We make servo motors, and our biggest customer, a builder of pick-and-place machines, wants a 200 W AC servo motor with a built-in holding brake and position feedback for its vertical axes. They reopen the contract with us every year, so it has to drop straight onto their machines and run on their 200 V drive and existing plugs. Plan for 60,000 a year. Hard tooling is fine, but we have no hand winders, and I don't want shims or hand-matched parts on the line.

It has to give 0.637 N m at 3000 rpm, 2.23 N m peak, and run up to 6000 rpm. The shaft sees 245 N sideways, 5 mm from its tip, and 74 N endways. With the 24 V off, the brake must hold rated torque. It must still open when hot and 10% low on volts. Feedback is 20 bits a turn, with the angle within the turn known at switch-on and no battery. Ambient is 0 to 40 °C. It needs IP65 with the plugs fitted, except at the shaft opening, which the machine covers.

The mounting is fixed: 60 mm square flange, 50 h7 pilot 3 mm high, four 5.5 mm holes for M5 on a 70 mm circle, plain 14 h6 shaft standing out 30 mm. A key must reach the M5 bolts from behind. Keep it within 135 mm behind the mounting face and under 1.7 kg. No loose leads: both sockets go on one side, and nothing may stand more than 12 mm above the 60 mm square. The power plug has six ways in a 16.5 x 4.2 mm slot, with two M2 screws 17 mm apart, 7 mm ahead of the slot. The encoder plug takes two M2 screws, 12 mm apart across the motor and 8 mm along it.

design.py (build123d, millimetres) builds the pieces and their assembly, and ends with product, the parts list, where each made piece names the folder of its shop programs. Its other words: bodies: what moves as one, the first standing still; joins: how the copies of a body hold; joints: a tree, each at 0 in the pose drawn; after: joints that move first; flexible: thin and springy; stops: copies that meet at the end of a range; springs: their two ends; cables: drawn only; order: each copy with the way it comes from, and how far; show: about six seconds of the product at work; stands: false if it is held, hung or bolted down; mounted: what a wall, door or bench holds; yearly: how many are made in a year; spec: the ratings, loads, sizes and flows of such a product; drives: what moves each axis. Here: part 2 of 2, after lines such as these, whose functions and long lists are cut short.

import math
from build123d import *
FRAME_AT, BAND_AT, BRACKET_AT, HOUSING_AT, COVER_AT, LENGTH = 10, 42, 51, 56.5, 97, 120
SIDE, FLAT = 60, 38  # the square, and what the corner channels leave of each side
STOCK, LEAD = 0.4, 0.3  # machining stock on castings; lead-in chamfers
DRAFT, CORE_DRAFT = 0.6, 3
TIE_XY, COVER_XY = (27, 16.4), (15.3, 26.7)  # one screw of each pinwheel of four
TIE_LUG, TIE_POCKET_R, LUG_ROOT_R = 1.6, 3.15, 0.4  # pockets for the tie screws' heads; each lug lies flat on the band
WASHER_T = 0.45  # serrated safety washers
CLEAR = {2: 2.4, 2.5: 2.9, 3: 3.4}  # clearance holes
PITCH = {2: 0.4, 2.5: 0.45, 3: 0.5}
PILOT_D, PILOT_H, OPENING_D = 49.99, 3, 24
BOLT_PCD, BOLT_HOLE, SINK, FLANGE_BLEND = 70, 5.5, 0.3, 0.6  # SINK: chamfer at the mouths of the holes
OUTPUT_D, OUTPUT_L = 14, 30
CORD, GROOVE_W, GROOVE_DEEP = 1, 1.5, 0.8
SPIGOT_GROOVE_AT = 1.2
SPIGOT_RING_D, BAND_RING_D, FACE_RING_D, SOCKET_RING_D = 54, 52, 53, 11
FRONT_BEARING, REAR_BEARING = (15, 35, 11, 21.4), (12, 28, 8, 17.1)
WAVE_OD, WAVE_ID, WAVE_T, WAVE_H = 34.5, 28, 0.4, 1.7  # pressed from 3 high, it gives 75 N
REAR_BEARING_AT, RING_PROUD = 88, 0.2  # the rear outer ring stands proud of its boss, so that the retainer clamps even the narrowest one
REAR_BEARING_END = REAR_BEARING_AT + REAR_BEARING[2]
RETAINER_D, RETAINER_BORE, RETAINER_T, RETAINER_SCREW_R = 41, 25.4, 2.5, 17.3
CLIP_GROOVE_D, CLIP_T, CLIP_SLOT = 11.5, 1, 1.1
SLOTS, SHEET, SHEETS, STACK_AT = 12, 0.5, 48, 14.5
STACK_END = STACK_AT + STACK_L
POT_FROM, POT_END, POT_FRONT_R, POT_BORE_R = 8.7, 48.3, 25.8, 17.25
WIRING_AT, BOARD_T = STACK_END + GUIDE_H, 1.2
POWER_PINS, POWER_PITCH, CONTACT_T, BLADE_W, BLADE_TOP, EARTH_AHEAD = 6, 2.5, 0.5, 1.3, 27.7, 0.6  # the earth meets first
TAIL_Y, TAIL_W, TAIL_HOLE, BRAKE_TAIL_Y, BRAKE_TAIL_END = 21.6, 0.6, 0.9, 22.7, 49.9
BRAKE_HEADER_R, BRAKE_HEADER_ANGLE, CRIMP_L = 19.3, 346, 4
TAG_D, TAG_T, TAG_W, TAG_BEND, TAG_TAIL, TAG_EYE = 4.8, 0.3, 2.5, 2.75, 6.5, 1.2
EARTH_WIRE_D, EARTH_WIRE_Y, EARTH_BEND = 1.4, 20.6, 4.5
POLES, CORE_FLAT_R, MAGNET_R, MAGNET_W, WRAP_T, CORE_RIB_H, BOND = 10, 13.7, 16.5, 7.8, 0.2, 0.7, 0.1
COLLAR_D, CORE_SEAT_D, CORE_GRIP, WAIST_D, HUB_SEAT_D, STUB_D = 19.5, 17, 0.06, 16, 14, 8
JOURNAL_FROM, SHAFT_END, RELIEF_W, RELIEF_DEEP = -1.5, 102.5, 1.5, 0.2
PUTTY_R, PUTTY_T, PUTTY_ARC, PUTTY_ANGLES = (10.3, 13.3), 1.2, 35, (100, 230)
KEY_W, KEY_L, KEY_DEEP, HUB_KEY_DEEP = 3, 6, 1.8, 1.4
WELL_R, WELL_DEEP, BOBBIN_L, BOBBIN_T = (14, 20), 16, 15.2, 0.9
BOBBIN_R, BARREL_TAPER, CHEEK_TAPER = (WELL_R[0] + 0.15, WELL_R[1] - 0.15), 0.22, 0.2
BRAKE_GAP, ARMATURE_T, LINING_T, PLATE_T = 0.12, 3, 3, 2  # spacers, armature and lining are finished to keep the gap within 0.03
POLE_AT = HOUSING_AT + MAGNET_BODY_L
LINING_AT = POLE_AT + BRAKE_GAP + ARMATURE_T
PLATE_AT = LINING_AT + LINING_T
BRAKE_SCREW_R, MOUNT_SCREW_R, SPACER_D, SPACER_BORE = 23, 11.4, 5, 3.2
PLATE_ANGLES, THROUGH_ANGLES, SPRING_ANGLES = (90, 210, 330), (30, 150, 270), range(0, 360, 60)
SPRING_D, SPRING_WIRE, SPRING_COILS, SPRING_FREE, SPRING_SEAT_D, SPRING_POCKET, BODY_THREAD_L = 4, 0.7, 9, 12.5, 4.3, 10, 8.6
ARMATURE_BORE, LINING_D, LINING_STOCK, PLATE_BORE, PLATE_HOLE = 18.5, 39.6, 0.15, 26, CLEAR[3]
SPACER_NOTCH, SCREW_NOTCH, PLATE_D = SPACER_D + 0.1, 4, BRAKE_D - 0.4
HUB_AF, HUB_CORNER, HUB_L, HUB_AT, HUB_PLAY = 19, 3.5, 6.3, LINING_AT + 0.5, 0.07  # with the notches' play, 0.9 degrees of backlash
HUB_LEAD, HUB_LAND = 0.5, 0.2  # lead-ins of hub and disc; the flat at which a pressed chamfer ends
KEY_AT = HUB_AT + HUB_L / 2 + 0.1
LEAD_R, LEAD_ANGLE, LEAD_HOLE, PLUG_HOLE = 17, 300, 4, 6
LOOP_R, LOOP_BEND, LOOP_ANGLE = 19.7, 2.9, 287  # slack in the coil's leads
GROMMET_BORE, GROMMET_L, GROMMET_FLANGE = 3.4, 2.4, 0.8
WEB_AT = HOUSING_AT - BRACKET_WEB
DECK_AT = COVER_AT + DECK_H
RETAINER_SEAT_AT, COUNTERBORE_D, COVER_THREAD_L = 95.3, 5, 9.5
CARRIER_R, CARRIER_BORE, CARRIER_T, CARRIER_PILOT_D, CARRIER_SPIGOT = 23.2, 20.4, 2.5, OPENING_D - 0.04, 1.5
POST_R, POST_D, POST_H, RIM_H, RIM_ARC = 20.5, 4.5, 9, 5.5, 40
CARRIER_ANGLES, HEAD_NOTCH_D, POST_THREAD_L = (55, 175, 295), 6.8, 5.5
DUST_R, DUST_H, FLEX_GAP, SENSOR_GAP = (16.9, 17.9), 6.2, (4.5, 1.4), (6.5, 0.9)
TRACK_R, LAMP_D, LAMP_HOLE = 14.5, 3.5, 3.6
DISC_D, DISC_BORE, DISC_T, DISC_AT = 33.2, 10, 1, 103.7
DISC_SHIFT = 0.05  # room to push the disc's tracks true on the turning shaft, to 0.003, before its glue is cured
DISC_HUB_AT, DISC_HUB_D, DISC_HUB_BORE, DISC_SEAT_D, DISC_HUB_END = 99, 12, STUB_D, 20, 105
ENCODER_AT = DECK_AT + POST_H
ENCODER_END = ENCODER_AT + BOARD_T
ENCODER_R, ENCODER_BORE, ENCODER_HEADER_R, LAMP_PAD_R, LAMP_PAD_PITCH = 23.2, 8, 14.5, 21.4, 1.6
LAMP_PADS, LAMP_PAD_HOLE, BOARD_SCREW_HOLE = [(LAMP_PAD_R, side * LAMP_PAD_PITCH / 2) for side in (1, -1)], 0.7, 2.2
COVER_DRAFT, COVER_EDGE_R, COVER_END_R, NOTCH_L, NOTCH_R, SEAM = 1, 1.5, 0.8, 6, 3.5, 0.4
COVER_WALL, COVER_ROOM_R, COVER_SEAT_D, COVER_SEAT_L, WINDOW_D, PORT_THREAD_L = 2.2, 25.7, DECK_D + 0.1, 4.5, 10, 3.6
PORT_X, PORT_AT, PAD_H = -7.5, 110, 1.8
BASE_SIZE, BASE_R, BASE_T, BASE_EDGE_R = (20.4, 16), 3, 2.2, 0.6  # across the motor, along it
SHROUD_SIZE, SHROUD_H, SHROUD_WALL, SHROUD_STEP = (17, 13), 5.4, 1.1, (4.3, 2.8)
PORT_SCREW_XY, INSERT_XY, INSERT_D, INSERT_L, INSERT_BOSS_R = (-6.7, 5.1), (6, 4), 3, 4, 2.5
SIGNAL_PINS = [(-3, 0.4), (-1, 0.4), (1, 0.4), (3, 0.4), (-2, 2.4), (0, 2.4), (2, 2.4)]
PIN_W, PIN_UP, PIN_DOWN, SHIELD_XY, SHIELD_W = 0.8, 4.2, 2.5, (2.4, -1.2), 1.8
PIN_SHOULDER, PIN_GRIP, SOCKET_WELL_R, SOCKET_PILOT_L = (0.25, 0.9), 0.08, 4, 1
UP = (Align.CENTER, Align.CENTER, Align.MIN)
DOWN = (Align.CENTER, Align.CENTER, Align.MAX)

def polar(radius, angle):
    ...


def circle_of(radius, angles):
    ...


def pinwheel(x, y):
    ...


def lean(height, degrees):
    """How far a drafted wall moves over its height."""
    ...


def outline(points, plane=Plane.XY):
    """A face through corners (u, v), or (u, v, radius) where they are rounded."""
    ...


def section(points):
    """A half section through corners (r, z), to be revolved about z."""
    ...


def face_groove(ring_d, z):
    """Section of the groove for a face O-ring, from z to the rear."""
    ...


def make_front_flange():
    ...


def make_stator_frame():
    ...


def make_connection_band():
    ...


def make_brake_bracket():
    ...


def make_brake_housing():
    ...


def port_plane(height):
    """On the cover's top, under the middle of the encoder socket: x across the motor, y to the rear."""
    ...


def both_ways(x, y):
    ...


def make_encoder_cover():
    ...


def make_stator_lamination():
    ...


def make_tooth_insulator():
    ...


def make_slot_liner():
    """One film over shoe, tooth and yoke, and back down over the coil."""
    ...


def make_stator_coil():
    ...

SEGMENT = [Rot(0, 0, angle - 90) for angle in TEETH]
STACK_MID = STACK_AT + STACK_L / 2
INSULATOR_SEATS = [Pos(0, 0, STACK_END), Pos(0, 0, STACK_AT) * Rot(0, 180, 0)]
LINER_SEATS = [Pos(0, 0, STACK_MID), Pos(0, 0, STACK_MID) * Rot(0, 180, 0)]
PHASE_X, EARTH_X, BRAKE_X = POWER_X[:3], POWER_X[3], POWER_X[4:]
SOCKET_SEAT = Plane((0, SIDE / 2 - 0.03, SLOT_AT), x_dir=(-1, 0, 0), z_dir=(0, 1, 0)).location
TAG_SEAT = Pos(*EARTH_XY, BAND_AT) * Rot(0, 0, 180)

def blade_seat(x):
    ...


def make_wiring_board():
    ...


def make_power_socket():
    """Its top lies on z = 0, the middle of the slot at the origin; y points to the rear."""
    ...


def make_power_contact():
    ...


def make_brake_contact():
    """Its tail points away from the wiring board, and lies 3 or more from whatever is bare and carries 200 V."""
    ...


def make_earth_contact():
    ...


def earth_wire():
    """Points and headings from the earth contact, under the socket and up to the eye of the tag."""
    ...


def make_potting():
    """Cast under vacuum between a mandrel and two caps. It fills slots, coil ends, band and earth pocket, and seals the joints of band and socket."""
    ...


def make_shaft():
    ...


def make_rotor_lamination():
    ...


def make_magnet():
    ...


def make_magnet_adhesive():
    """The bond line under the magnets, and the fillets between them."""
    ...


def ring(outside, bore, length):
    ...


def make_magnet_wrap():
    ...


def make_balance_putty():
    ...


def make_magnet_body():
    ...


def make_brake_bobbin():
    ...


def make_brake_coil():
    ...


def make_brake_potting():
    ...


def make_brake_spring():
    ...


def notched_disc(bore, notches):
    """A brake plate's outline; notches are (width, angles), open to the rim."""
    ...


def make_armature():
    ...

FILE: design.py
def make_fixed_plate():
    with BuildPart() as plate:
        extrude(notched_disc(PLATE_BORE, [(SCREW_NOTCH, THROUGH_ANGLES)]), amount=PLATE_T)
        with Locations(circle_of(BRAKE_SCREW_R, PLATE_ANGLES)):
            Hole(PLATE_HOLE / 2)
    return plate.part


def friction_disc_blank():
    """As pressed, with stock on both faces and in the square."""
    square, high, mouth = HUB_AF + HUB_PLAY - 2 * LINING_STOCK, LINING_T + 2 * LINING_STOCK, HUB_LEAD + 2 * LINING_STOCK
    with BuildPart() as disc:
        with BuildSketch(Plane.XY.offset(-LINING_STOCK)):
            Circle(LINING_D / 2)
        extrude(amount=high, taper=1)
        with BuildSketch(Plane.XY.offset(-LINING_STOCK)):
            RectangleRounded(square, square, HUB_CORNER - LINING_STOCK, rotation=45)
        extrude(amount=high, taper=1, mode=Mode.SUBTRACT)
        with BuildSketch(Plane.XY.offset(-LINING_STOCK)):  # lead-in for the hub
            RectangleRounded(square + 2 * mouth, square + 2 * mouth, HUB_CORNER - LINING_STOCK + mouth, rotation=45)
        extrude(amount=mouth + 0.1, taper=45, mode=Mode.SUBTRACT)
    return disc.part


def make_friction_disc():
    with BuildPart() as disc:
        add(friction_disc_blank())
        Box(SIDE, SIDE, LINING_T, align=UP, mode=Mode.INTERSECT)
        with BuildSketch():
            RectangleRounded(HUB_AF + HUB_PLAY, HUB_AF + HUB_PLAY, HUB_CORNER, rotation=45)
        extrude(amount=LINING_T, mode=Mode.SUBTRACT)
    return disc.part


def make_brake_spacer():
    return ring(SPACER_D, SPACER_BORE, PLATE_AT - POLE_AT)


def hub_bore(stock=0):
    with BuildSketch() as bore:
        Circle(HUB_SEAT_D / 2 - stock)
        Rectangle(HUB_SEAT_D / 2 + HUB_KEY_DEEP, KEY_W + 0.02, align=(Align.MIN, Align.CENTER))
    return bore.sketch


def brake_hub_blank(stock):
    """As pressed, with stock in the bore. The outside leads the friction disc on from the rear, and the bore leads on to the shaft."""
    top, bore_r = HUB_AF - 2 * HUB_LAND, HUB_SEAT_D / 2
    with BuildPart() as hub:
        with BuildSketch():
            RectangleRounded(HUB_AF, HUB_AF, HUB_CORNER, rotation=45)
        extrude(amount=HUB_L - HUB_LEAD)
        with BuildSketch(Plane.XY.offset(HUB_L - HUB_LEAD)):
            RectangleRounded(top, top, HUB_CORNER - HUB_LAND, rotation=45)
        extrude(amount=HUB_LEAD, taper=45)
        revolve(section([(0, 0), (bore_r + HUB_LEAD, 0), (bore_r + LEAD / 3, HUB_LEAD - LEAD / 3), (0, HUB_LEAD - LEAD / 3)]), Axis.Z, mode=Mode.SUBTRACT)
        extrude(hub_bore(stock), amount=HUB_L, mode=Mode.SUBTRACT)
    return hub.part


def make_brake_hub():
    return brake_hub_blank(0)


def make_bearing_retainer():
    with BuildPart() as retainer:
        add(ring(RETAINER_D, RETAINER_BORE, RETAINER_T))
        with Locations(circle_of(RETAINER_SCREW_R, PLATE_ANGLES)):
            Hole(2.5 / 2)
    return retainer.part


# ======================================================================== encoder
def encoder_carrier_casting():
    bore_r, spigot_r = CARRIER_BORE / 2, OPENING_D / 2 + STOCK
    with BuildPart() as casting:
        revolve(section([(bore_r - 0.25, -CARRIER_SPIGOT), (spigot_r - 0.1, -CARRIER_SPIGOT), (spigot_r, -STOCK), (CARRIER_R, -STOCK), (CARRIER_R - 0.15, CARRIER_T), (bore_r + 0.2, CARRIER_T)]), Axis.Z)
        for angle in PLATE_ANGLES:  # raised arcs centre the dust ring
            with BuildSketch(Plane.XY.offset(CARRIER_T)):
                SlotArc(Edge.make_circle(POST_R, start_angle=angle - RIM_ARC / 2 + 7, end_angle=angle + RIM_ARC / 2 - 7), 2 * (POST_R - DUST_R[1] - 0.15))
            extrude(amount=RIM_H - CARRIER_T, taper=CORE_DRAFT)
        with Locations(Plane.XY.offset(RIM_H)):
            with Locations(circle_of(POST_R, PLATE_ANGLES)):
                Cone(POST_D / 2, POST_D / 2 - 0.2, POST_H + STOCK - RIM_H, align=UP)
        with Locations(Plane.XY.offset(-STOCK)):
            with Locations(circle_of(BRAKE_SCREW_R, THROUGH_ANGLES)):
                Cone(HEAD_NOTCH_D / 2, HEAD_NOTCH_D / 2 + 0.3, CARRIER_T + STOCK, align=UP, mode=Mode.SUBTRACT)
    return casting.part


def make_encoder_carrier():
    spigot_r = CARRIER_PILOT_D / 2
    with BuildPart() as carrier:
        add(encoder_carrier_casting())
        revolve(section([(SIDE, 0), (spigot_r, 0), (spigot_r, LEAD - CARRIER_SPIGOT), (spigot_r - 2 * LEAD, -LEAD - CARRIER_SPIGOT), (SIDE, -LEAD - CARRIER_SPIGOT)]), Axis.Z, mode=Mode.SUBTRACT)
        with Locations(circle_of(POST_R, CARRIER_ANGLES)):
            Hole(CLEAR[2.5] / 2)
        with Locations((TRACK_R, 0)):
            Hole(LAMP_HOLE / 2)
        with Locations(Plane.XY.offset(POST_H)):  # the posts' tops set the sensor's gap
            Box(SIDE, SIDE, 1, align=UP, mode=Mode.SUBTRACT)
            with Locations(circle_of(POST_R, PLATE_ANGLES)):
                Hole(2 / 2, depth=POST_THREAD_L)
                Hole((2 - PITCH[2]) / 2, depth=POST_THREAD_L + 1.2)
    return carrier.part


def make_dust_ring():
    inner, outer = DUST_R
    with BuildPart() as dust:
        revolve(section([(inner, 0), (outer, 0), (outer - 0.07, DUST_H), (inner + 0.07, DUST_H)]), Axis.Z)
        with BuildSketch():  # passage for the lamp's flexible circuit
            with Locations((outer, 0)):
                Rectangle(6, FLEX_GAP[0])
        extrude(amount=FLEX_GAP[1], taper=5, mode=Mode.SUBTRACT)
        with BuildSketch(Plane.XY.offset(DUST_H)):  # room for the sensor
            with Locations((outer, 0)):
                Rectangle(6, SENSOR_GAP[0])
        extrude(amount=SENSOR_GAP[1], dir=(0, 0, -1), taper=5, mode=Mode.SUBTRACT)
    return dust.part


def disc_hub_profile():
    """Outside corners (r, z) of the code disc's hub, from its open end."""
    seat, end, pilot_r = DISC_AT - DISC_HUB_AT, DISC_HUB_END - DISC_HUB_AT, DISC_BORE / 2 - DISC_SHIFT
    return [(DISC_HUB_D / 2 - LEAD, 0), (DISC_HUB_D / 2, LEAD), (DISC_HUB_D / 2, seat - 1.4), (DISC_SEAT_D / 2, seat - 1.4), (DISC_SEAT_D / 2, seat),
            (pilot_r, seat), (pilot_r, end - LEAD), (pilot_r - LEAD, end)]


def make_disc_hub():
    floor, end = SHAFT_END - DISC_HUB_AT, DISC_HUB_END - DISC_HUB_AT
    with BuildPart() as hub:
        revolve(section([*disc_hub_profile(), (CLEAR[3] / 2, end), (CLEAR[3] / 2, floor), (DISC_HUB_BORE / 2, floor), (DISC_HUB_BORE / 2, LEAD), (STUB_D / 2 + LEAD, 0)]), Axis.Z)
    return hub.part


def make_code_disc():
    return ring(DISC_D, DISC_BORE, DISC_T)


def make_lamp():
    with BuildPart() as lamp:
        revolve(section([(0, -2), (LAMP_D / 2, -2), (LAMP_D / 2, 0), (2.2, 0), (2.2, 0.8), (1.8, 0.8), (1.8, 2.4, 1.3), (0, 2.4)]), Axis.Z)
    return lamp.part


def make_encoder_board():
    with BuildPart() as board:
        add(ring(2 * ENCODER_R, ENCODER_BORE, BOARD_T))
        with Locations(circle_of(POST_R, PLATE_ANGLES)):
            Hole(BOARD_SCREW_HOLE / 2)
        with Locations(LAMP_PADS):
            Hole(LAMP_PAD_HOLE / 2)
    return board.part


# ---- Encoder socket: z up from the pad, y to the rear, -x toward the near side
def shroud_outline(z, inset):
    """The shroud, with a boss at each insert and steps for the fixing screws' heads."""
    (x, y), (step_x, step_y) = (size / 2 - inset for size in SHROUD_SIZE), (step - inset for step in SHROUD_STEP)
    boss, edge, boss_x = INSERT_BOSS_R - inset, 0.6 - inset, INSERT_BOSS_R - INSERT_XY[0] - inset
    return outline([(x, y, boss), (-step_x, y, edge), (-step_x, step_y, 2 + inset), (-x, step_y, edge), (-x, -y, boss), (boss_x, -y, boss - 0.3),
                    (boss_x, -step_y, 0.8 + inset), (x, -step_y, edge)], Plane.XY.offset(z))


def mouth_outline(z, inset):
    """The plug's room, which passes the far insert's boss and so keys the plug."""
    (x, y), (step_x, step_y) = (size / 2 - SHROUD_WALL - inset for size in SHROUD_SIZE), (step - SHROUD_WALL - inset for step in SHROUD_STEP)
    (boss_x, boss_y), inside = (at - INSERT_BOSS_R - inset for at in INSERT_XY), 0.45 - inset
    return outline([(x, boss_y, inside), (boss_x, boss_y, 2 + inset), (boss_x, y, inside), (-step_x, y, inside), (-step_x, step_y, 2.6 + inset), (-x, step_y, inside),
                    (-x, -step_y, inside), (x, -step_y, inside)], Plane.XY.offset(z))


PORT_SCREWS = both_ways(*PORT_SCREW_XY)
INSERTS = both_ways(*INSERT_XY)


def make_encoder_socket():
    top, draft = BASE_T + SHROUD_H, lean(SHROUD_H, 1)
    with BuildPart() as socket:
        with BuildSketch():
            RectangleRounded(*BASE_SIZE, BASE_R)
        extrude(amount=BASE_T, taper=1)
        fillet(socket.edges().group_by(Axis.Z)[-1], BASE_EDGE_R)
        loft([shroud_outline(BASE_T, 0), shroud_outline(top, draft)], ruled=True)
        loft([mouth_outline(BASE_T, draft), mouth_outline(top, 0)], ruled=True, mode=Mode.SUBTRACT)
        with Locations([(x, y, top) for x, y in INSERTS]):
            Cone(INSERT_D / 2 - 0.04, INSERT_D / 2 + 0.01, INSERT_L + 1, align=DOWN, mode=Mode.SUBTRACT)
        revolve(section([(SOCKET_WELL_R, 0), (WINDOW_D / 2 - 0.12, 0), (WINDOW_D / 2 - 0.16, -SOCKET_PILOT_L), (SOCKET_WELL_R + 0.03, -SOCKET_PILOT_L)]), Axis.Z)  # pilot
        revolve(face_groove(SOCKET_RING_D, 0), Axis.Z, mode=Mode.SUBTRACT)
        with Locations(PORT_SCREWS):
            Cylinder(2.2 / 2, BASE_T, align=UP, mode=Mode.SUBTRACT)
        with Locations(SIGNAL_PINS):
            Box(PIN_W - PIN_GRIP, CONTACT_T, BASE_T, align=UP, mode=Mode.SUBTRACT)
        with Locations(SHIELD_XY):
            Box(SHIELD_W - PIN_GRIP, CONTACT_T, BASE_T, align=UP, mode=Mode.SUBTRACT)
    return socket.part


def make_socket_resin():
    """Fills the pilot, where it locks and seals the contacts' tails."""
    with BuildPart() as resin:
        with BuildSketch():
            Circle(SOCKET_WELL_R)
            with Locations(SIGNAL_PINS):
                Rectangle(PIN_W, CONTACT_T, mode=Mode.SUBTRACT)
            with Locations(SHIELD_XY):
                Rectangle(SHIELD_W, CONTACT_T, mode=Mode.SUBTRACT)
        extrude(amount=-SOCKET_PILOT_L)
    return resin.part


def pin_corners(width, up):
    """A flat contact with a shoulder on the socket's floor, which takes the plug's push."""
    x, (out, high) = width / 2, PIN_SHOULDER
    half = [(x, -PIN_DOWN, 0.25), (x, BASE_T), (x + out, BASE_T), (x + out, BASE_T + high), (x, BASE_T + high), (x, BASE_T + up, 0.35)]
    return half + [(-p[0], *p[1:]) for p in reversed(half)]


def make_signal_contact():
    with BuildPart() as contact:
        extrude(outline(pin_corners(PIN_W, PIN_UP)), amount=CONTACT_T, dir=(0, 0, 1))
    return contact.part


def make_shield_contact():
    with BuildPart() as contact:
        extrude(outline(pin_corners(SHIELD_W, SHROUD_H - 0.5)), amount=CONTACT_T, dir=(0, 0, 1))
    return contact.part


# ======================================================================== bought parts
def inner_ring(bore, outside, width, split):
    with BuildPart() as race:
        revolve(section([(bore / 2, 0.3), (bore / 2 + 0.3, 0), (split / 2, 0), (split / 2, width), (bore / 2 + 0.3, width), (bore / 2, width - 0.3)]), Axis.Z)
    return race.part


def outer_ring(bore, outside, width, split):
    r, seal = outside / 2, split / 2 + 0.05
    with BuildPart() as race:
        revolve(section([(seal, 0.3), (r - 2.5, 0.3), (r - 2.5, 0), (r - 0.3, 0), (r, 0.3), (r, width - 0.3), (r - 0.3, width), (r - 2.5, width), (r - 2.5, width - 0.3), (seal, width - 0.3)]), Axis.Z)
    return race.part


def wave_edge(radius):
    turns, wave = [math.radians(10 * i) for i in range(36)], (WAVE_H - WAVE_T) / 2
    return Edge.make_spline([(radius * math.cos(a), radius * math.sin(a), wave + wave * math.cos(3 * a)) for a in turns], periodic=True)


def make_wave_washer():
    with BuildPart() as washer:
        extrude(Face.make_surface_from_curves(wave_edge(WAVE_ID / 2), wave_edge(WAVE_OD / 2)), amount=WAVE_T, dir=(0, 0, 1))
    return washer.part


def make_circlip():
    inner, lug, back, wide, gap, hole = CLIP_GROOVE_D / 2, 3.3, 1.8, 3.4, 3.3, 1.7  # DIN 471 12 x 1
    across = (gap + wide) / 2
    with BuildPart() as clip:
        with BuildSketch() as flat:
            with Locations((0, 0.2 * back)):
                Circle(inner + 0.8 * back)
            with Locations((-across, -0.6 * inner), (across, -0.6 * inner)):
                Rectangle(wide, inner + lug, align=(Align.CENTER, Align.MAX))
            Circle(inner + lug, mode=Mode.INTERSECT)
            Circle(inner, mode=Mode.SUBTRACT)
            Rectangle(gap, inner + 2 * lug, align=(Align.CENTER, Align.MAX), mode=Mode.SUBTRACT)
            fillet(flat.vertices(), 0.15 * back)
            down = math.sqrt((inner + lug - hole) ** 2 - across**2)
            with Locations((-across, -down), (across, -down)):
                Circle(hole / 2, mode=Mode.SUBTRACT)
        extrude(amount=CLIP_T)
    return clip.part


def make_key():
    with BuildPart() as key:
        with BuildSketch():
            SlotOverall(KEY_L, KEY_W)
        extrude(amount=KEY_W)
    return key.part


def make_earth_tag():
    eye = TAG_TAIL - TAG_W / 2
    with BuildPart() as tag:
        with BuildSketch():
            Circle(TAG_D / 2)
            Rectangle(TAG_BEND, TAG_W, align=(Align.MIN, Align.CENTER))
            Circle(2.7 / 2, mode=Mode.SUBTRACT)
        extrude(amount=TAG_T)
        with BuildSketch(Plane.YZ.offset(TAG_BEND - TAG_T / 2)):
            Rectangle(TAG_W, eye, align=(Align.CENTER, Align.MIN))
            with Locations((0, eye)):
                Circle(TAG_W / 2)
                Circle(TAG_EYE / 2, mode=Mode.SUBTRACT)
        extrude(amount=TAG_T)
    return tag.part


def make_grommet():
    bore_r, r, flange_r = GROMMET_BORE / 2, PLUG_HOLE / 2 + 0.04, PLUG_HOLE / 2 + 1
    with BuildPart() as grommet:
        revolve(section([(bore_r, -GROMMET_FLANGE, 0.3), (flange_r, -GROMMET_FLANGE, 0.3), (flange_r, 0), (r, 0), (r, GROMMET_L - LEAD), (r - LEAD, GROMMET_L), (bore_r, GROMMET_L)]), Axis.Z)
    return grommet.part


def o_ring(bore):
    with BuildPart() as seal:
        Torus((bore + CORD) / 2, CORD / 2)
    return seal.part


def make_insert():
    with BuildPart() as insert:
        Cylinder(INSERT_D / 2, INSERT_L, align=DOWN)
        Hole(2 / 2)
    return insert.part


def screw(kind, d, length):
    """A socket cap (ISO 4762), button (ISO 7380) or cross-recessed pan head (ISO 7045) screw."""
    across, high = {"cap": {2.5: (4.5, 2.5), 3: (5.5, 3)}, "button": {3: (5.7, 1.65)}, "pan": {2: (4, 1.6), 2.5: (5, 2.1), 3: (5.6, 2.4)}}[kind][d]
    r, tip = across / 2, 0.12 * d
    crown = {"cap": [(r, 0.9 * high), (r - 0.1 * high, high)], "button": [(r, 0.25), (0.7 * r, 0.8 * high, 1.5), (0.4 * r, high)], "pan": [(r, 0.6 * high, 0.2 * d), (0.57 * r, high)]}[kind]
    with BuildPart() as bolt:
        revolve(section([(0, -length), (d / 2 - tip, -length), (d / 2, tip - length), (d / 2, 0), (r, 0), *crown, (0, high)]), Axis.Z)
        with BuildSketch(Plane.XY.offset(high)):
            if kind == "pan":
                Rectangle(d, 0.25 * d)
                Rectangle(0.25 * d, d)
            else:
                RegularPolygon((d - (0.5 if kind == "cap" else 1)) / 2, 6, major_radius=False)
        extrude(amount=-0.55 * high, mode=Mode.SUBTRACT)
    return bolt.part


# Keyed connectors of 1.25 pitch, side entry, to the sizes of JST GH: the mouth faces -y
GH_PITCH, GH_DEEP, GH_HIGH, GH_WIRE_Z, GH_PLUG_OUT, GH_FOOT = 1.25, 4.05, 4.25, 2.2, 2.2, 0.425


def header(ways, crimps=0):
    """crimps: the length that a wire-to-wire socket has more, behind."""
    with BuildPart() as shell:
        with Locations((0, crimps / 2)):
            Box((ways - 1) * GH_PITCH + 4.5, GH_DEEP + crimps, GH_HIGH, align=UP)
        with Locations((0, -0.7, 0.6)):
            Box((ways - 1) * GH_PITCH + 2.5, GH_DEEP, 3, align=UP, mode=Mode.SUBTRACT)
        with Locations((0, -0.7, 3.6)):  # keyway
            Box(1.2, GH_DEEP, 1, align=UP, mode=Mode.SUBTRACT)
    return shell.part


def plug(ways):
    with BuildPart() as shell:
        with Locations((0, GH_DEEP / 2 - 0.7, 0.6)):
            Box((ways - 1) * GH_PITCH + 2.54, GH_DEEP - 0.7 + GH_PLUG_OUT, 3, align=(Align.CENTER, Align.MAX, Align.MIN))
        with Locations((0, -1.2, 3.6)):
            Box(1.1, GH_DEEP, 0.6, align=UP)
    return shell.part


# ======================================================================== assembly
AXIS = Plane((0, 0, SIDE / 2), x_dir=(0, -1, 0), z_dir=(-1, 0, 0)).location


def at(station, xy=(0, 0), turn=0, flip=False):
    """A place in the motor; flipped pieces face the front."""
    return AXIS * Pos(*xy, station) * Rot(0, 0, turn) * Rot(180 * flip, 0, 0)


SIGNAL_PORT = at(COVER_AT) * port_plane(PAD_H).location
BRAKE_HEADER = at(POT_END, polar(BRAKE_HEADER_R, BRAKE_HEADER_ANGLE), BRAKE_HEADER_ANGLE)
ENCODER_HEADER = at(ENCODER_END, (0, -ENCODER_HEADER_R))
EARTH_TAG = AXIS * TAG_SEAT
TIE_SEAT = BRACKET_AT + TIE_LUG
BOBBIN_AT = POLE_AT - WELL_DEEP


def upright(x, y):
    """A flat contact standing in the encoder socket."""
    return SIGNAL_PORT * Pos(x, y + CONTACT_T / 2) * Rot(90, 0, 0)


if __name__ == "__main__":
    stator_lamination, rotor_lamination, magnet, putty = make_stator_lamination(), make_rotor_lamination(), make_magnet(), make_balance_putty()
    insulator, liner, coil = make_tooth_insulator(), make_slot_liner(), make_stator_coil()
    power_contact, brake_contact, signal_contact, insert = make_power_contact(), make_brake_contact(), make_signal_contact(), make_insert()
    spring, spacer, spigot_ring = make_brake_spring(), make_brake_spacer(), o_ring(SPIGOT_RING_D)
    tie_screw, tie_washer, housing_screw, cover_screw = screw("cap", 3, 50), ring(5.5, 3.2, WASHER_T), screw("cap", 3, 50), screw("pan", 3, 25)
    plate_screw, mount_screw, retainer_screw = screw("button", 3, 16), screw("button", 3, 10), screw("cap", 2.5, 10)
    carrier_screw, board_screw, port_screw = screw("pan", 2.5, 6), screw("pan", 2, 6), screw("pan", 2, 5)
    assembly = Compound(children=[
        at(0) * make_front_flange(),  # Front flange-1
        at(FRAME_AT) * make_stator_frame(),  # Stator frame-1
        at(BAND_AT) * make_connection_band(),  # Connection band-1
        at(BRACKET_AT) * make_brake_bracket(),  # Brake bracket-1
        at(HOUSING_AT) * make_brake_housing(),  # Brake housing-1
        at(COVER_AT) * make_encoder_cover(),  # Encoder cover-1
        *[at(face + SPIGOT_GROOVE_AT + GROOVE_W / 2) * spigot_ring for face in (FRAME_AT, HOUSING_AT)],  # Spigot O-ring
        at(BRACKET_AT + GROOVE_DEEP - CORD / 2) * o_ring(BAND_RING_D),  # Band O-ring-1
        at(COVER_AT - GROOVE_DEEP + CORD / 2) * o_ring(FACE_RING_D),  # Face O-ring-1
        *[at(TIE_SEAT, xy) * tie_washer for xy in pinwheel(*TIE_XY)],  # Tie washer
        *[at(TIE_SEAT + WASHER_T, xy) * tie_screw for xy in pinwheel(*TIE_XY)],  # Tie screw
        *[at(DECK_AT, xy) * housing_screw for xy in circle_of(BRAKE_SCREW_R, THROUGH_ANGLES)],  # Housing screw
        *[at(LENGTH - NOTCH_L, xy) * cover_screw for xy in pinwheel(*COVER_XY)],  # Cover screw
        *[at(STACK_AT + k * SHEET) * turn * stator_lamination for turn in SEGMENT for k in range(SHEETS)],  # Stator lamination
        *[AXIS * turn * seat * liner for turn in SEGMENT for seat in LINER_SEATS],  # Slot liner
        *[AXIS * turn * seat * insulator for turn in SEGMENT for seat in INSULATOR_SEATS],  # Tooth insulator
        *[at(STACK_MID) * turn * coil for turn in SEGMENT],  # Stator coil
        at(0) * make_potting(),  # Stator potting-1
        at(WIRING_AT) * make_wiring_board(),  # Wiring board-1
        AXIS * SOCKET_SEAT * make_power_socket(),  # Power socket-1
        *[AXIS * blade_seat(x) * power_contact for x in PHASE_X],  # Power contact
        AXIS * blade_seat(EARTH_X) * make_earth_contact(),  # Earth contact-1
        *[AXIS * blade_seat(x) * brake_contact for x in BRAKE_X],  # Brake contact
        BRAKE_HEADER * header(2, CRIMP_L),  # Brake header-1
        BRAKE_HEADER * plug(2),  # Brake plug-1
        at(WEB_AT, polar(LEAD_R, LEAD_ANGLE)) * make_grommet(),  # Lead grommet-1

        EARTH_TAG * make_earth_tag(),  # Earth tag-1
        EARTH_TAG * Pos(0, 0, TAG_T) * ring(TAG_D, 2.7, WASHER_T),  # Earth washer-1
        EARTH_TAG * Pos(0, 0, TAG_T + WASHER_T) * screw("cap", 2.5, 6),  # Earth screw-1
        at(0) * make_shaft(),  # Shaft-1
        *[at(STACK_AT + k * SHEET) * rotor_lamination for k in range(SHEETS)],  # Rotor lamination
        *[at(STACK_AT, turn=360 / POLES * k) * magnet for k in range(POLES)],  # Magnet
        at(STACK_AT) * make_magnet_adhesive(),  # Magnet adhesive-1
        at(STACK_AT) * make_magnet_wrap(),  # Magnet wrap-1
        *[seat * putty for seat in (at(STACK_AT, turn=PUTTY_ANGLES[0], flip=True), at(STACK_END, turn=PUTTY_ANGLES[1]))],  # Balance putty
        at(-WAVE_H) * make_wave_washer(),  # Wave washer-1
        at(0) * inner_ring(*FRONT_BEARING),  # Front bearing inner ring-1
        at(0) * outer_ring(*FRONT_BEARING),  # Front bearing outer ring-1
        at(REAR_BEARING_AT) * inner_ring(*REAR_BEARING),  # Rear bearing inner ring-1
        at(REAR_BEARING_AT) * outer_ring(*REAR_BEARING),  # Rear bearing outer ring-1
        at(REAR_BEARING_AT - RETAINER_T) * make_bearing_retainer(),  # Bearing retainer-1
        *[at(RETAINER_SEAT_AT, xy) * retainer_screw for xy in circle_of(RETAINER_SCREW_R, PLATE_ANGLES)],  # Retainer screw
        at(REAR_BEARING_END + (CLIP_SLOT - CLIP_T) / 2) * make_circlip(),  # Circlip-1
        at(HOUSING_AT) * make_magnet_body(),  # Brake magnet body-1
        at(BOBBIN_AT, turn=LEAD_ANGLE + 90) * make_brake_bobbin(),  # Brake bobbin-1
        at(BOBBIN_AT) * make_brake_coil(),  # Brake coil-1
        at(BOBBIN_AT + BOBBIN_L) * make_brake_potting(),  # Brake potting-1
        *[at(POLE_AT - SPRING_POCKET, xy) * spring for xy in circle_of(BRAKE_SCREW_R, SPRING_ANGLES)],  # Brake spring
        at(POLE_AT + BRAKE_GAP) * make_armature(),  # Armature-1
        at(LINING_AT) * make_friction_disc(),  # Friction disc-1
        at(PLATE_AT) * make_fixed_plate(),  # Fixed plate-1
        *[at(POLE_AT, xy) * spacer for xy in circle_of(BRAKE_SCREW_R, PLATE_ANGLES)],  # Brake spacer
        *[at(PLATE_AT + PLATE_T, xy) * plate_screw for xy in circle_of(BRAKE_SCREW_R, PLATE_ANGLES)],  # Plate screw
        *[at(WEB_AT, xy, flip=True) * mount_screw for xy in circle_of(MOUNT_SCREW_R, PLATE_ANGLES)],  # Brake screw
        at(HUB_AT) * make_brake_hub(),  # Brake hub-1
        at(KEY_AT, (HUB_SEAT_D / 2 - KEY_DEEP, 0)) * Rot(0, 90, 0) * make_key(),  # Hub key-1
        at(DECK_AT) * make_encoder_carrier(),  # Encoder carrier-1
        *[at(DECK_AT + CARRIER_T, xy) * carrier_screw for xy in circle_of(POST_R, CARRIER_ANGLES)],  # Carrier screw
        at(DECK_AT + CARRIER_T, (TRACK_R, 0)) * make_lamp(),  # Encoder LED-1
        at(DECK_AT + CARRIER_T) * make_dust_ring(),  # Dust ring-1
        at(DISC_HUB_AT) * make_disc_hub(),  # Disc hub-1
        at(DISC_AT) * make_code_disc(),  # Code disc-1
        at(DISC_HUB_END) * screw("cap", 3, 8),  # Disc screw-1
        at(ENCODER_AT) * make_encoder_board(),  # Encoder board-1
        *[at(ENCODER_END, xy) * board_screw for xy in circle_of(POST_R, PLATE_ANGLES)],  # Board screw
        ENCODER_HEADER * header(5),  # Encoder header-1
        ENCODER_HEADER * plug(5),  # Encoder plug-1
        SIGNAL_PORT * make_encoder_socket(),  # Encoder socket-1
        SIGNAL_PORT * Pos(0, 0, GROOVE_DEEP - CORD / 2) * o_ring(SOCKET_RING_D),  # Socket O-ring-1
        *[upright(*xy) * signal_contact for xy in SIGNAL_PINS],  # Signal contact
        upright(*SHIELD_XY) * make_shield_contact(),  # Shield contact-1
        SIGNAL_PORT * make_socket_resin(),  # Socket resin-1
        *[SIGNAL_PORT * Pos(*xy, BASE_T + SHROUD_H) * insert for xy in INSERTS],  # Socket insert
        *[SIGNAL_PORT * Pos(*xy, BASE_T) * port_screw for xy in PORT_SCREWS],  # Socket screw
    ])


# ======================================================================== product
FRONT, REAR, TOP = [1, 0, 0], [-1, 0, 0], [0, 0, 1]


def point(place, x=0, y=0, z=0):
    return [round(v, 3) for v in (place * Pos(x, y, z)).position]


def way(place, x, y, z):
    return [round(v, 4) for v in ((place * Pos(x, y, z)).position - place.position).normalized()]


def outward(angle):
    return way(AXIS, *polar(1, angle), 0)


def copies(name, count, first=1):
    return [f"{name}-{k}" for k in range(first, first + count)]


def put(names, side=None, travel=20):
    names = [names] if isinstance(names, str) else names
    return {"put": names, "from": side, "travel": travel} if side else {"put": names}


def formed(name, how):
    return {"put": [name], "in_place": how}


def lead(d, finish, *stations):
    """A wire through (place, point, direction)."""
    return {"d": d, "finish": finish, "through": [["stator", point(place, *spot), way(place, *heading)] for place, spot, heading in stations]}


def brake_pigtail(x, side, finish):
    """From a brake contact's tail, over the resin and past the bracket's boss, into the back of the brake's header."""
    z, half = POT_END + GH_WIRE_Z, side * GH_PITCH / 2
    return lead(0.9, finish, (AXIS, (x, BRAKE_TAIL_Y - TAIL_W / 2, BRAKE_TAIL_END - 0.5), (0.5, -1, 0)), (at(0, turn=52), (LEAD_R + 0.8 + half, 0, z), (-0.1, -1, 0)),
                (at(0, turn=THROUGH_ANGLES[0]), (LEAD_R + 0.8 + half, 0, z), (0, -1, 0)), (BRAKE_HEADER, (half, GH_DEEP / 2 + CRIMP_L, GH_WIRE_Z), (0, -1, 0)))


def brake_lead(side, finish):
    """From the plug round a loop outside the resin's fence, and through the grommet to the coil. The loop is 40 long, and 37 lets the brake lie open beside the stator."""
    z, half = POT_END + 1.1 + 0.5 * side, 0.6 * side
    loop, hole = at(0, turn=LOOP_ANGLE), at(0, turn=LEAD_ANGLE)
    return lead(0.9, finish, (BRAKE_HEADER, (side * GH_PITCH / 2, -GH_DEEP / 2 - GH_PLUG_OUT, GH_WIRE_Z), (0, -1, 0)),
                (at(0, turn=LEAD_ANGLE + 15), (LOOP_R + LOOP_BEND - 0.6 + half, 0, z), (0.1, -1, 0)), (loop, (LOOP_R + LOOP_BEND, 0, z), (0, -1, 0)),
                (loop, (LOOP_R, -LOOP_BEND, z), (-1, 0, 0)), (loop, (LOOP_R - LOOP_BEND, 0, z), (0, 1, 0)),
                (hole, (LEAD_R, -half, WEB_AT - GROMMET_FLANGE), (0, 0, 1)), (hole, (LEAD_R, -half, BOBBIN_AT + BOBBIN_T + CHEEK_TAPER), (0, 0, 1)))


def harness_lead(k, pin, finish):
    x, mouth, loop = (2 - k) * GH_PITCH, -GH_DEEP / 2 - GH_PLUG_OUT, 2.4
    return lead(0.8, finish, (ENCODER_HEADER, (x, mouth, GH_WIRE_Z), (0, -1, 0)), (ENCODER_HEADER, (x, mouth - loop, GH_WIRE_Z + loop), (0, 0, 1)),
                (ENCODER_HEADER, (x, mouth, GH_WIRE_Z + 2 * loop), (0, 1, 0)), (AXIS, (x + PORT_X, 8, ENCODER_END + GH_WIRE_Z + 2 * loop), (0, 1, 0)),
                (SIGNAL_PORT, (pin[0], 2.6, -10.5), (0, -0.5, 1)), (SIGNAL_PORT, (*pin, -PIN_DOWN), (0, 0, 1)))


def flex_lead(x, y):
    z = DECK_AT + CARRIER_T + 0.45
    return lead(0.4, "#c8781e plastic", (AXIS, (TRACK_R + 2, y, z), (1, 0, 0)), (AXIS, (x - 2.6, y, z), (1, 0, 0)), (AXIS, (x, y, z + 2.6), (0, 0, 1)), (AXIS, (x, y, ENCODER_AT), (0, 0, 1)))


EARTH_LEAD = lead(EARTH_WIRE_D, "#7fb83a plastic", *[(AXIS, spot, heading) for spot, heading in earth_wire()])


def segment_steps(k):
    sheets, turn = copies("Stator lamination", SHEETS, k * SHEETS + 1), AXIS * SEGMENT[k]
    return {"group": f"segment {k + 1}", "steps": [
        put(sheets[0]), *[put(sheet, REAR, 2) for sheet in sheets[1:]],
        put(f"Slot liner-{2 * k + 1}", way(turn, 1, 0, 0), 8), put(f"Slot liner-{2 * k + 2}", way(turn, -1, 0, 0), 8),
        put(f"Tooth insulator-{2 * k + 1}", REAR, 6), put(f"Tooth insulator-{2 * k + 2}", FRONT, 6),
        formed(f"Stator coil-{k + 1}", "wound")]}  # the liners' flaps are held open for the wire, and close over it


def segment_joins(k):
    sheets, coil = copies("Stator lamination", SHEETS, k * SHEETS + 1), f"Stator coil-{k + 1}"
    return [*[[a, b, "glue"] for a, b in zip(sheets, sheets[1:])],  # the strip carries a bonding varnish
            *[[sheet, "Stator potting-1", "glue"] for sheet in (sheets[0], sheets[-1])],  # besides, the shrunk frame wedges the twelve segments together like an arch
            *[[coil, wrapped, "tie"] for wrapped in copies("Tooth insulator", 2, 2 * k + 1) + copies("Slot liner", 2, 2 * k + 1)],
            [coil, "Stator potting-1", "glue"], [coil, "Wiring board-1", "solder"]]


BLACK, RESIN = "#1b1c1f paint", "#17181a plastic"
BRAKE_PLUG, ENCODER_PLUG = "keyed wire-to-wire connector, 1.25 pitch, 2-way, 1 A 125 V,", "JST GH 5-way"
CONTACTS = [*copies("Power contact", len(PHASE_X)), "Earth contact-1", *copies("Brake contact", len(BRAKE_X))]
ROTOR_SHEETS = copies("Rotor lamination", SHEETS)

product = {
    "name": "AC servo motor, 200 W, 60 mm flange, with holding brake",
    "yearly": 60000,
    "pieces": {
        "Front flange": {"folder": "front_flange", "material": "aluminium A380", "finish": BLACK},  # its mounting face and the pilot's rim are masked and stay bright
        "Stator frame": {"folder": "stator_frame", "material": "aluminium 6063-T6", "finish": BLACK},
        "Connection band": {"folder": "connection_band", "material": "aluminium A380", "finish": BLACK},
        "Brake bracket": {"folder": "brake_bracket", "material": "aluminium A380", "finish": BLACK},
        "Brake housing": {"folder": "brake_housing", "material": "aluminium A380", "finish": BLACK},
        "Encoder cover": {"folder": "encoder_cover", "material": "aluminium A380", "finish": BLACK},
        "Stator lamination": {"folder": "stator_lamination", "material": "electrical steel M400-50A", "finish": "steel"},
        "Slot liner": {"folder": "slot_liner", "material": "PET", "finish": "#efe9d8 plastic"},
        "Tooth insulator": {"folder": "tooth_insulator", "material": "PBT-GF30 V0", "finish": "#e6dfc8 plastic"},
        "Wiring board": {"folder": "wiring_board", "material": "FR4", "finish": "green"},
        "Power socket": {"folder": "power_socket", "material": "PBT-GF30 V0", "finish": RESIN},
        "Power contact": {"folder": "power_contact", "material": "brass C260", "finish": "gold"},
        "Earth contact": {"folder": "earth_contact", "material": "brass C260", "finish": "gold"},
        "Brake contact": {"folder": "brake_contact", "material": "brass C260", "finish": "gold"},
        "Shaft": {"folder": "shaft", "material": "steel C45", "finish": "bright steel"},
        "Rotor lamination": {"folder": "rotor_lamination", "material": "electrical steel M400-50A", "finish": "steel"},
        "Bearing retainer": {"folder": "bearing_retainer", "material": "steel DC01", "finish": "zinc steel"},
        "Brake magnet body": {"folder": "brake_magnet_body", "material": "sintered steel", "finish": "blackened steel"},  # carbon-free iron powder
        "Brake bobbin": {"folder": "brake_bobbin", "material": "PA6-GF30 V0", "finish": "#e6dfc8 plastic"},
        "Brake spring": {"folder": "brake_spring", "material": "spring steel", "finish": "steel"},
        "Armature": {"folder": "armature", "material": "steel DC01", "finish": "nickel"},
        "Friction disc": {"folder": "friction_disc", "material": "bakelite", "finish": "#5a4632 plastic"},  # resin-bonded lining
        "Fixed plate": {"folder": "fixed_plate", "material": "steel DC01", "finish": "nickel"},
        "Brake spacer": {"folder": "brake_spacer", "material": "cold-heading steel C10C", "finish": "nickel"},
        "Brake hub": {"folder": "brake_hub", "material": "sintered steel", "finish": "steel"},
        "Encoder carrier": {"folder": "encoder_carrier", "material": "aluminium A380", "finish": "aluminium"},
        "Dust ring": {"folder": "dust_ring", "material": "PBT-GF30", "finish": RESIN},
        "Disc hub": {"folder": "disc_hub", "material": "aluminium 6061-T6", "finish": "aluminium"},
        "Encoder board": {"folder": "encoder_board", "material": "FR4", "finish": "green"},
        "Encoder socket": {"folder": "encoder_socket", "material": "PBT-GF30 V0", "finish": RESIN},
        "Signal contact": {"folder": "signal_contact", "material": "brass C260", "finish": "gold"},
        "Shield contact": {"folder": "shield_contact", "material": "brass C260", "finish": "nickel"},
        "Stator coil": {"bought": "enamelled copper wire 0.4, class 155, 67 turns", "material": "copper", "finish": "copper", "grams": 5.8},
        "Stator potting": {"bought": "filled epoxy potting resin, class F, 1.6 g/cm3", "material": "epoxy resin", "finish": "#b98a3c plastic", "grams": 19},
        "Socket resin": {"bought": "epoxy potting resin, class B, black", "material": "epoxy resin", "finish": RESIN, "grams": 0.07},
        "Magnet": {"bought": "NdFeB N42SH magnet segment 7.8 x 2.7 x 24", "material": "neodymium", "finish": "nickel", "grams": 3.6},
        "Magnet adhesive": {"bought": "heat-curing epoxy resin for bonding magnets", "material": "epoxy resin", "finish": "#8a8478 plastic", "grams": 1.2},
        "Magnet wrap": {"bought": "glass banding tape 0.2, resin-impregnated", "material": "glass fibre tape", "finish": "#d9cf9f plastic", "grams": 1},
        "Balance putty": {"bought": "two-part epoxy balancing putty", "material": "epoxy resin", "finish": "#3f6fb5 plastic", "grams": 0.05},
        "Brake coil": {"bought": "enamelled copper wire 0.19, 1190 turns, brake coil 24 V 7.4 W", "material": "copper", "finish": "copper", "grams": 33},
        "Brake potting": {"bought": "epoxy potting resin, class B, black", "material": "epoxy resin", "finish": RESIN, "grams": 0.7},
        "Front bearing inner ring": {"bought": "BEARING 6202"},  # both bearings are greased, sealed on both sides and of clearance C3
        "Front bearing outer ring": {"bought": "BEARING 6202"},
        "Rear bearing inner ring": {"bought": "BEARING 6001"},
        "Rear bearing outer ring": {"bought": "BEARING 6001"},
        "Wave washer": {"bought": "wave spring washer for bearing 6202, 34.5 x 28 x 0.4, free height 3", "material": "spring steel", "finish": "bright steel", "grams": 1, "flexible": True},
        "Circlip": {"bought": "shaft circlip DIN 471 12 x 1, groove 11.5 x 1.1", "material": "spring steel", "finish": "blackened spring steel", "grams": 0.5, "flexible": True},
        "Hub key": {"bought": "parallel key DIN6885 A 3 x 3 x 6, steel C45", "material": "steel C45", "finish": "bright steel", "grams": 0.38},
        "Code disc": {"bought": "glass code disc 33.2 x 10 x 1 for iC-PN3312, nonius tracks of 512, 511 and 496 lines", "material": "glass", "finish": "chrome", "grams": 2},
        "Encoder LED": {"bought": "infrared LED 850 nm 20 mA with collimating lens, 3.5 mm", "material": "epoxy resin", "finish": "clear", "grams": 0.1},
        "Brake header": {"bought": BRAKE_PLUG + " socket", "material": "PA6", "finish": "#efe9d8 plastic", "grams": 0.2},
        "Brake plug": {"bought": BRAKE_PLUG + " plug", "material": "PA6", "finish": "white plastic", "grams": 0.1},
        "Encoder header": {"bought": ENCODER_PLUG + " header SM05B-GHS-TB, 1 A", "material": "PA6", "finish": "#d98a2b plastic", "grams": 0.2},
        "Encoder plug": {"bought": ENCODER_PLUG + " plug GHR-05V-S, 1 A", "material": "PA6", "finish": "white plastic", "grams": 0.2},
        "Lead grommet": {"bought": "slit top-hat grommet for a 6 mm hole", "material": "silicone", "finish": "black rubber", "grams": 0.08},
        "Earth tag": {"bought": "solder tag M2.5, tail bent up 90 deg", "material": "brass, tinned", "finish": "tinned", "grams": 0.08},
        "Spigot O-ring": {"bought": f"ORING {SPIGOT_RING_D}x{CORD}", "material": "rubber NBR"},
        "Band O-ring": {"bought": f"ORING {BAND_RING_D}x{CORD}", "material": "rubber NBR"},
        "Face O-ring": {"bought": f"ORING {FACE_RING_D}x{CORD}", "material": "rubber NBR"},
        "Socket O-ring": {"bought": f"ORING {SOCKET_RING_D}x{CORD}", "material": "rubber NBR"},
        "Socket insert": {"bought": "INSERT M2x4", "finish": "nickel"},
        "Tie washer": {"bought": "serrated safety washer M3, 3.2 x 5.5 x 0.45", "material": "spring steel", "finish": "zinc steel", "grams": 0.06},
        "Earth washer": {"bought": "serrated safety washer M2.5, 2.7 x 4.8 x 0.45", "material": "spring steel", "finish": "zinc steel", "grams": 0.04},
        # all screws but the earth screw come with a locking patch on their threads
        "Tie screw": {"bought": "ISO4762 M3x50", "finish": "blackened steel"},
        "Housing screw": {"bought": "ISO4762 M3x50", "finish": "blackened steel"},
        "Cover screw": {"bought": "ISO7045 M3x25", "finish": "blackened steel"},
        "Plate screw": {"bought": "ISO7380 M3x16"},
        "Brake screw": {"bought": "ISO7380 M3x10"},
        "Retainer screw": {"bought": "ISO4762 M2.5x10"},
        "Earth screw": {"bought": "ISO4762 M2.5x6", "finish": "zinc steel"},
        "Carrier screw": {"bought": "ISO7045 M2.5x6"},
        "Disc screw": {"bought": "ISO4762 M3x8"},
        "Board screw": {"bought": "ISO7045 M2x6"},
        "Socket screw": {"bought": "ISO7045 M2x5", "finish": "blackened steel"},
    },
    "bodies": {
        "stator": ["Front flange-1"],
        "rotor": ["Shaft-1", *ROTOR_SHEETS, *copies("Magnet", POLES), "Magnet adhesive-1", "Magnet wrap-1", *copies("Balance putty", 2), "Front bearing inner ring-1", "Rear bearing inner ring-1",
                  "Circlip-1", "Hub key-1", "Brake hub-1", "Friction disc-1", "Disc hub-1", "Code disc-1", "Disc screw-1"],  # the friction disc also floats along its hub
        "armature": ["Armature-1"],
    },
    "joins": [
        *[join for k in range(SLOTS) for join in segment_joins(k)],
        *[["Stator potting-1", part, "glue"] for part in ("Stator frame-1", "Connection band-1", "Power socket-1", "Wiring board-1", "Brake header-1")],
        ["Power socket-1", "Connection band-1", "glue"],
        *[[contact, "Power socket-1", "press"] for contact in CONTACTS], *[[contact, "Wiring board-1", "solder"] for contact in CONTACTS[:len(PHASE_X)]],
        ["Lead grommet-1", "Brake bracket-1", "press"],
        ["Brake plug-1", "Brake header-1", "press"], ["Encoder plug-1", "Encoder header-1", "press"],  # these plugs also latch
        *[[a, b, "glue"] for a, b in zip(ROTOR_SHEETS, ROTOR_SHEETS[1:])],
        *[[sheet, "Shaft-1", "press"] for sheet in ROTOR_SHEETS[round(RELIEF_W / SHEET):]],
        *[[magnet, other, "glue"] for magnet in copies("Magnet", POLES) for other in ("Magnet adhesive-1", "Magnet wrap-1")],
        *[["Magnet adhesive-1", sheet, "glue"] for sheet in (ROTOR_SHEETS[0], ROTOR_SHEETS[SHEETS // 2], ROTOR_SHEETS[-1])],  # bonded over the whole stack
        ["Balance putty-1", ROTOR_SHEETS[0], "glue"], ["Balance putty-2", ROTOR_SHEETS[-1], "glue"],
        ["Front bearing inner ring-1", "Shaft-1", "press"], ["Rear bearing inner ring-1", "Shaft-1", "press"],
        ["Brake hub-1", "Shaft-1", "press"], ["Disc hub-1", "Shaft-1", "press"],
        ["Brake coil-1", "Brake bobbin-1", "tie"], ["Brake potting-1", "Brake bobbin-1", "glue"], ["Brake potting-1", "Brake magnet body-1", "glue"],
        ["Encoder LED-1", "Encoder carrier-1", "glue"], ["Dust ring-1", "Encoder carrier-1", "glue"], ["Code disc-1", "Disc hub-1", "glue"],
        ["Encoder header-1", "Encoder board-1", "solder"],
        *[[part, "Encoder socket-1", "press"] for part in [*copies("Signal contact", len(SIGNAL_PINS)), "Shield contact-1"]],
        *[[insert, "Encoder socket-1", "press"] for insert in copies("Socket insert", 2)],  # knurled, and set with heat
        *[["Socket resin-1", part, "glue"] for part in [*copies("Signal contact", len(SIGNAL_PINS)), "Shield contact-1", "Encoder socket-1"]],
    ],
    "joints": [
        # the springs close the brake; its coil opens it before the shaft turns
        {"name": "brake", "type": "slide", "on": "stator", "moves": "armature", "at": point(at(LINING_AT)), "axis": FRONT, "range": [0, BRAKE_GAP]},
        {"name": "shaft", "type": "hinge", "on": "stator", "moves": "rotor", "at": point(at(0)), "axis": FRONT, "after": {"brake": BRAKE_GAP}},
    ],
    "stops": [
        {"joint": "brake", "at": 0, "between": ["Armature-1", "Friction disc-1"]},
        {"joint": "brake", "at": BRAKE_GAP, "between": ["Armature-1", "Brake magnet body-1"]},
    ],
    "springs": [{"copy": f"Brake spring-{k + 1}", "from": ["stator", point(at(POLE_AT - SPRING_POCKET, xy))], "to": ["armature", point(at(POLE_AT + BRAKE_GAP, xy))]}
                for k, xy in enumerate(circle_of(BRAKE_SCREW_R, SPRING_ANGLES))],
    "drives": [
        {"joint": "shaft", "by": ["Stator coil-1", "Magnet-1"], "rated": 0.637, "peak": 2.23, "speed": 36000, "brake": True},
    ],
    # Rails, all from the drive in its cabinet, which also holds the fuses, the overload protection, the brake relay with its clamp diodes and the stop circuit:
    #   U, V, W: 200 V AC, 1.6 A rated, 5.8 A peak; power contacts 1 to 3, wiring board, four coils a phase in star
    #   earth: earth contact, green-yellow wire of 0.75 mm2, tag and locked screw on the stator frame; all housings are metal and clamped together on bare, machined faces
    #   brake: 24 V DC, 0.31 A; brake contacts, two wires (300 V insulation) over the resin, 2-way plug, two leads to the brake coil; none of it touches the wiring board
    #   encoder: 5 V DC, 0.15 A at most, an RS-485 pair and the shield; encoder socket (three contacts are spare), harness, 5-way plug, encoder board with a TVS array on the pair
    "cables": [
        brake_pigtail(BRAKE_X[1], 1, "red plastic"), brake_pigtail(BRAKE_X[0], -1, "blue plastic"), brake_lead(1, "red plastic"), brake_lead(-1, "blue plastic"), EARTH_LEAD,
        *[harness_lead(k, pin, finish) for k, (pin, finish) in enumerate([(SIGNAL_PINS[4], "red plastic"), (SIGNAL_PINS[5], "black plastic"), (SHIELD_XY, "green plastic"),
                                                                          (SIGNAL_PINS[6], "#7fb2e5 plastic"), (SIGNAL_PINS[3], "white plastic")])],
        *[flex_lead(*pad) for pad in LAMP_PADS],
    ],
    "order": [
        *[segment_steps(k) for k in range(SLOTS)],
        {"group": "power socket", "steps": [put("Power socket-1"), put(CONTACTS, [0, 0, -1], 10)]},
        {"group": "wound stator", "steps": [
            put("@segment 1"), *[put(f"@segment {k + 1}", REAR, 40) for k in range(1, SLOTS)],  # closed round a mandrel, whose fins clock them to the frame
            put("Stator frame-1", REAR, 45),  # hot, down to its shoulder
            put("Wiring board-1", REAR, 8), put("@power socket", REAR, 12), put("Earth tag-1", REAR, 12), put("Earth washer-1", REAR, 12), put("Earth screw-1", REAR, 16),  # all soldered in the open
            put("Connection band-1", REAR, 12), formed("Stator potting-1", "poured"), put("Brake header-1", REAR, 8)]},
        {"group": "rotor core", "steps": [put(ROTOR_SHEETS[0]), *[put(sheet, REAR, 2) for sheet in ROTOR_SHEETS[1:]]]},
        {"group": "rotor", "steps": [
            put("Shaft-1"), put("@rotor core", REAR, 90), formed("Magnet adhesive-1", "poured"),  # spread as a paste
            *[put(f"Magnet-{k + 1}", outward(360 / POLES * k), 8) for k in range(POLES)], formed("Magnet wrap-1", "wound"),
            put("Balance putty-1", FRONT, 5), put("Balance putty-2", REAR, 5), put("Hub key-1", outward(0), 6),
            put(["Front bearing inner ring-1", "Front bearing outer ring-1"], FRONT, 45)]},
        {"group": "brake coil", "steps": [put("Brake bobbin-1"), formed("Brake coil-1", "wound")]},
        {"group": "brake magnet", "steps": [
            put("Brake magnet body-1"), put("@brake coil", REAR), formed("Brake potting-1", "poured"),
            put("Brake bracket-1", FRONT, 12), put(copies("Brake screw", 3), FRONT, 16), put("Lead grommet-1", FRONT, 8), put("Band O-ring-1", FRONT, 6), put("Spigot O-ring-2", REAR, 36)]},
        # the magnet is held open beside the stator, on the slack of its two leads, while their plug goes in
        {"group": "stator with magnet", "steps": [
            put("@wound stator"), {"put": ["Brake plug-1"], "path": [[5 * v for v in way(BRAKE_HEADER, 0, -1, 0)], [20 * v for v in REAR]]}, put("@brake magnet", REAR, 15)]},
        {"group": "brake housing", "steps": [
            put("Brake housing-1"), put(["Rear bearing inner ring-1", "Rear bearing outer ring-1"], FRONT, 45), put("Bearing retainer-1", FRONT, 36), put(copies("Retainer screw", 3), REAR, 16)]},
        {"group": "encoder board", "steps": [put("Encoder board-1"), put("Encoder header-1", REAR, 8)]},
        {"group": "encoder socket", "steps": [
            put("Encoder socket-1"), put(copies("Socket insert", 2), TOP, 8), put([*copies("Signal contact", len(SIGNAL_PINS)), "Shield contact-1"], TOP, 12),
            formed("Socket resin-1", "poured"), put("Socket O-ring-1", [0, 0, -1], 6)]},
        {"group": "encoder cover", "steps": [put("Encoder cover-1"), put("@encoder socket", TOP, 10), put(copies("Socket screw", 2), TOP, 14)]},
        # the motor stands on its flange, and a collet on the output end keeps the rotor centred against the magnets' pull until the rear bearing is on
        # the shaft's tip stands on an anvil in that collet, which takes the force of every press from the rear, so that none passes the front bearing
        put("Front flange-1"), put("Spigot O-ring-1", REAR, 8), put("Wave washer-1", REAR), put("@rotor", REAR, 50), put("@stator with magnet", REAR, 100),
        put(copies("Tie washer", 4), REAR, 10), put(copies("Tie screw", 4), REAR, 60),
        # the brake is stacked round its hub: the friction disc goes on loose, and only then is it clamped
        put(copies("Brake spring", len(SPRING_ANGLES)), REAR, 14), put(copies("Brake spacer", 3), REAR, 10), put("Armature-1", REAR, 30), put("Brake hub-1", REAR, 30),
        put("Friction disc-1", REAR, 30), put("Fixed plate-1", REAR, 30), put(copies("Plate screw", 3), REAR),
        put("@brake housing", REAR, 50),  # a sleeve through the housing's opening presses on the bearing's inner ring alone
        put(copies("Housing screw", 3), REAR, 55), put("Circlip-1", REAR, 10),
        put("Encoder carrier-1", REAR, 12), put(copies("Carrier screw", 3), REAR, 15), put("Encoder LED-1", REAR, 12), put("Disc hub-1", REAR, 12), put("Disc screw-1", REAR, 15),
        put("Code disc-1", REAR, 12),  # the shaft is turned under a camera, the disc pushed until its tracks run true, and the glue cured by UV
        put("Dust ring-1", REAR, 12), put("@encoder board", REAR, 8),
        put(copies("Board screw", 3), REAR, 12),  # the board is shifted to the largest signals first; the poles' offset and the remaining error are then measured and stored
        put("Encoder plug-1", [0, 0, -1], 10), put("Face O-ring-1", REAR), put("@encoder cover", REAR, 30), put(copies("Cover screw", 4), REAR, 32),
    ],
    "show": [
        {"move": {"brake": BRAKE_GAP}, "seconds": 0.5},
        {"move": {"shaft": 1080}, "seconds": 2.2, "steady": True},
        {"move": {"shaft": 900}, "seconds": 0.8},
        {"move": {"shaft": 0}, "seconds": 2},
        {"move": {"brake": 0}, "seconds": 0.5},
    ],
    "stands": False,
    "mounted": ["Front flange-1"],
    "spec": {
        "size": [LENGTH + OUTPUT_L, SIDE, None], "grams": 1500, "volts": 200, "watts": 200,
        "ip": 65,  # with both plugs fitted, and apart from the shaft's opening
        "mates": [["Front flange-1", f"PCD {BOLT_PCD}"]],
        "loads": [{"on": "Shaft-1", "newtons": 245, "way": [0, 0, -1], "at": point(at(5 - OUTPUT_L))}, {"on": "Shaft-1", "newtons": 74, "way": REAR, "at": point(at(-OUTPUT_L))},
                  {"joint": "shaft", "newton_metres": 2.23}],
    },
}
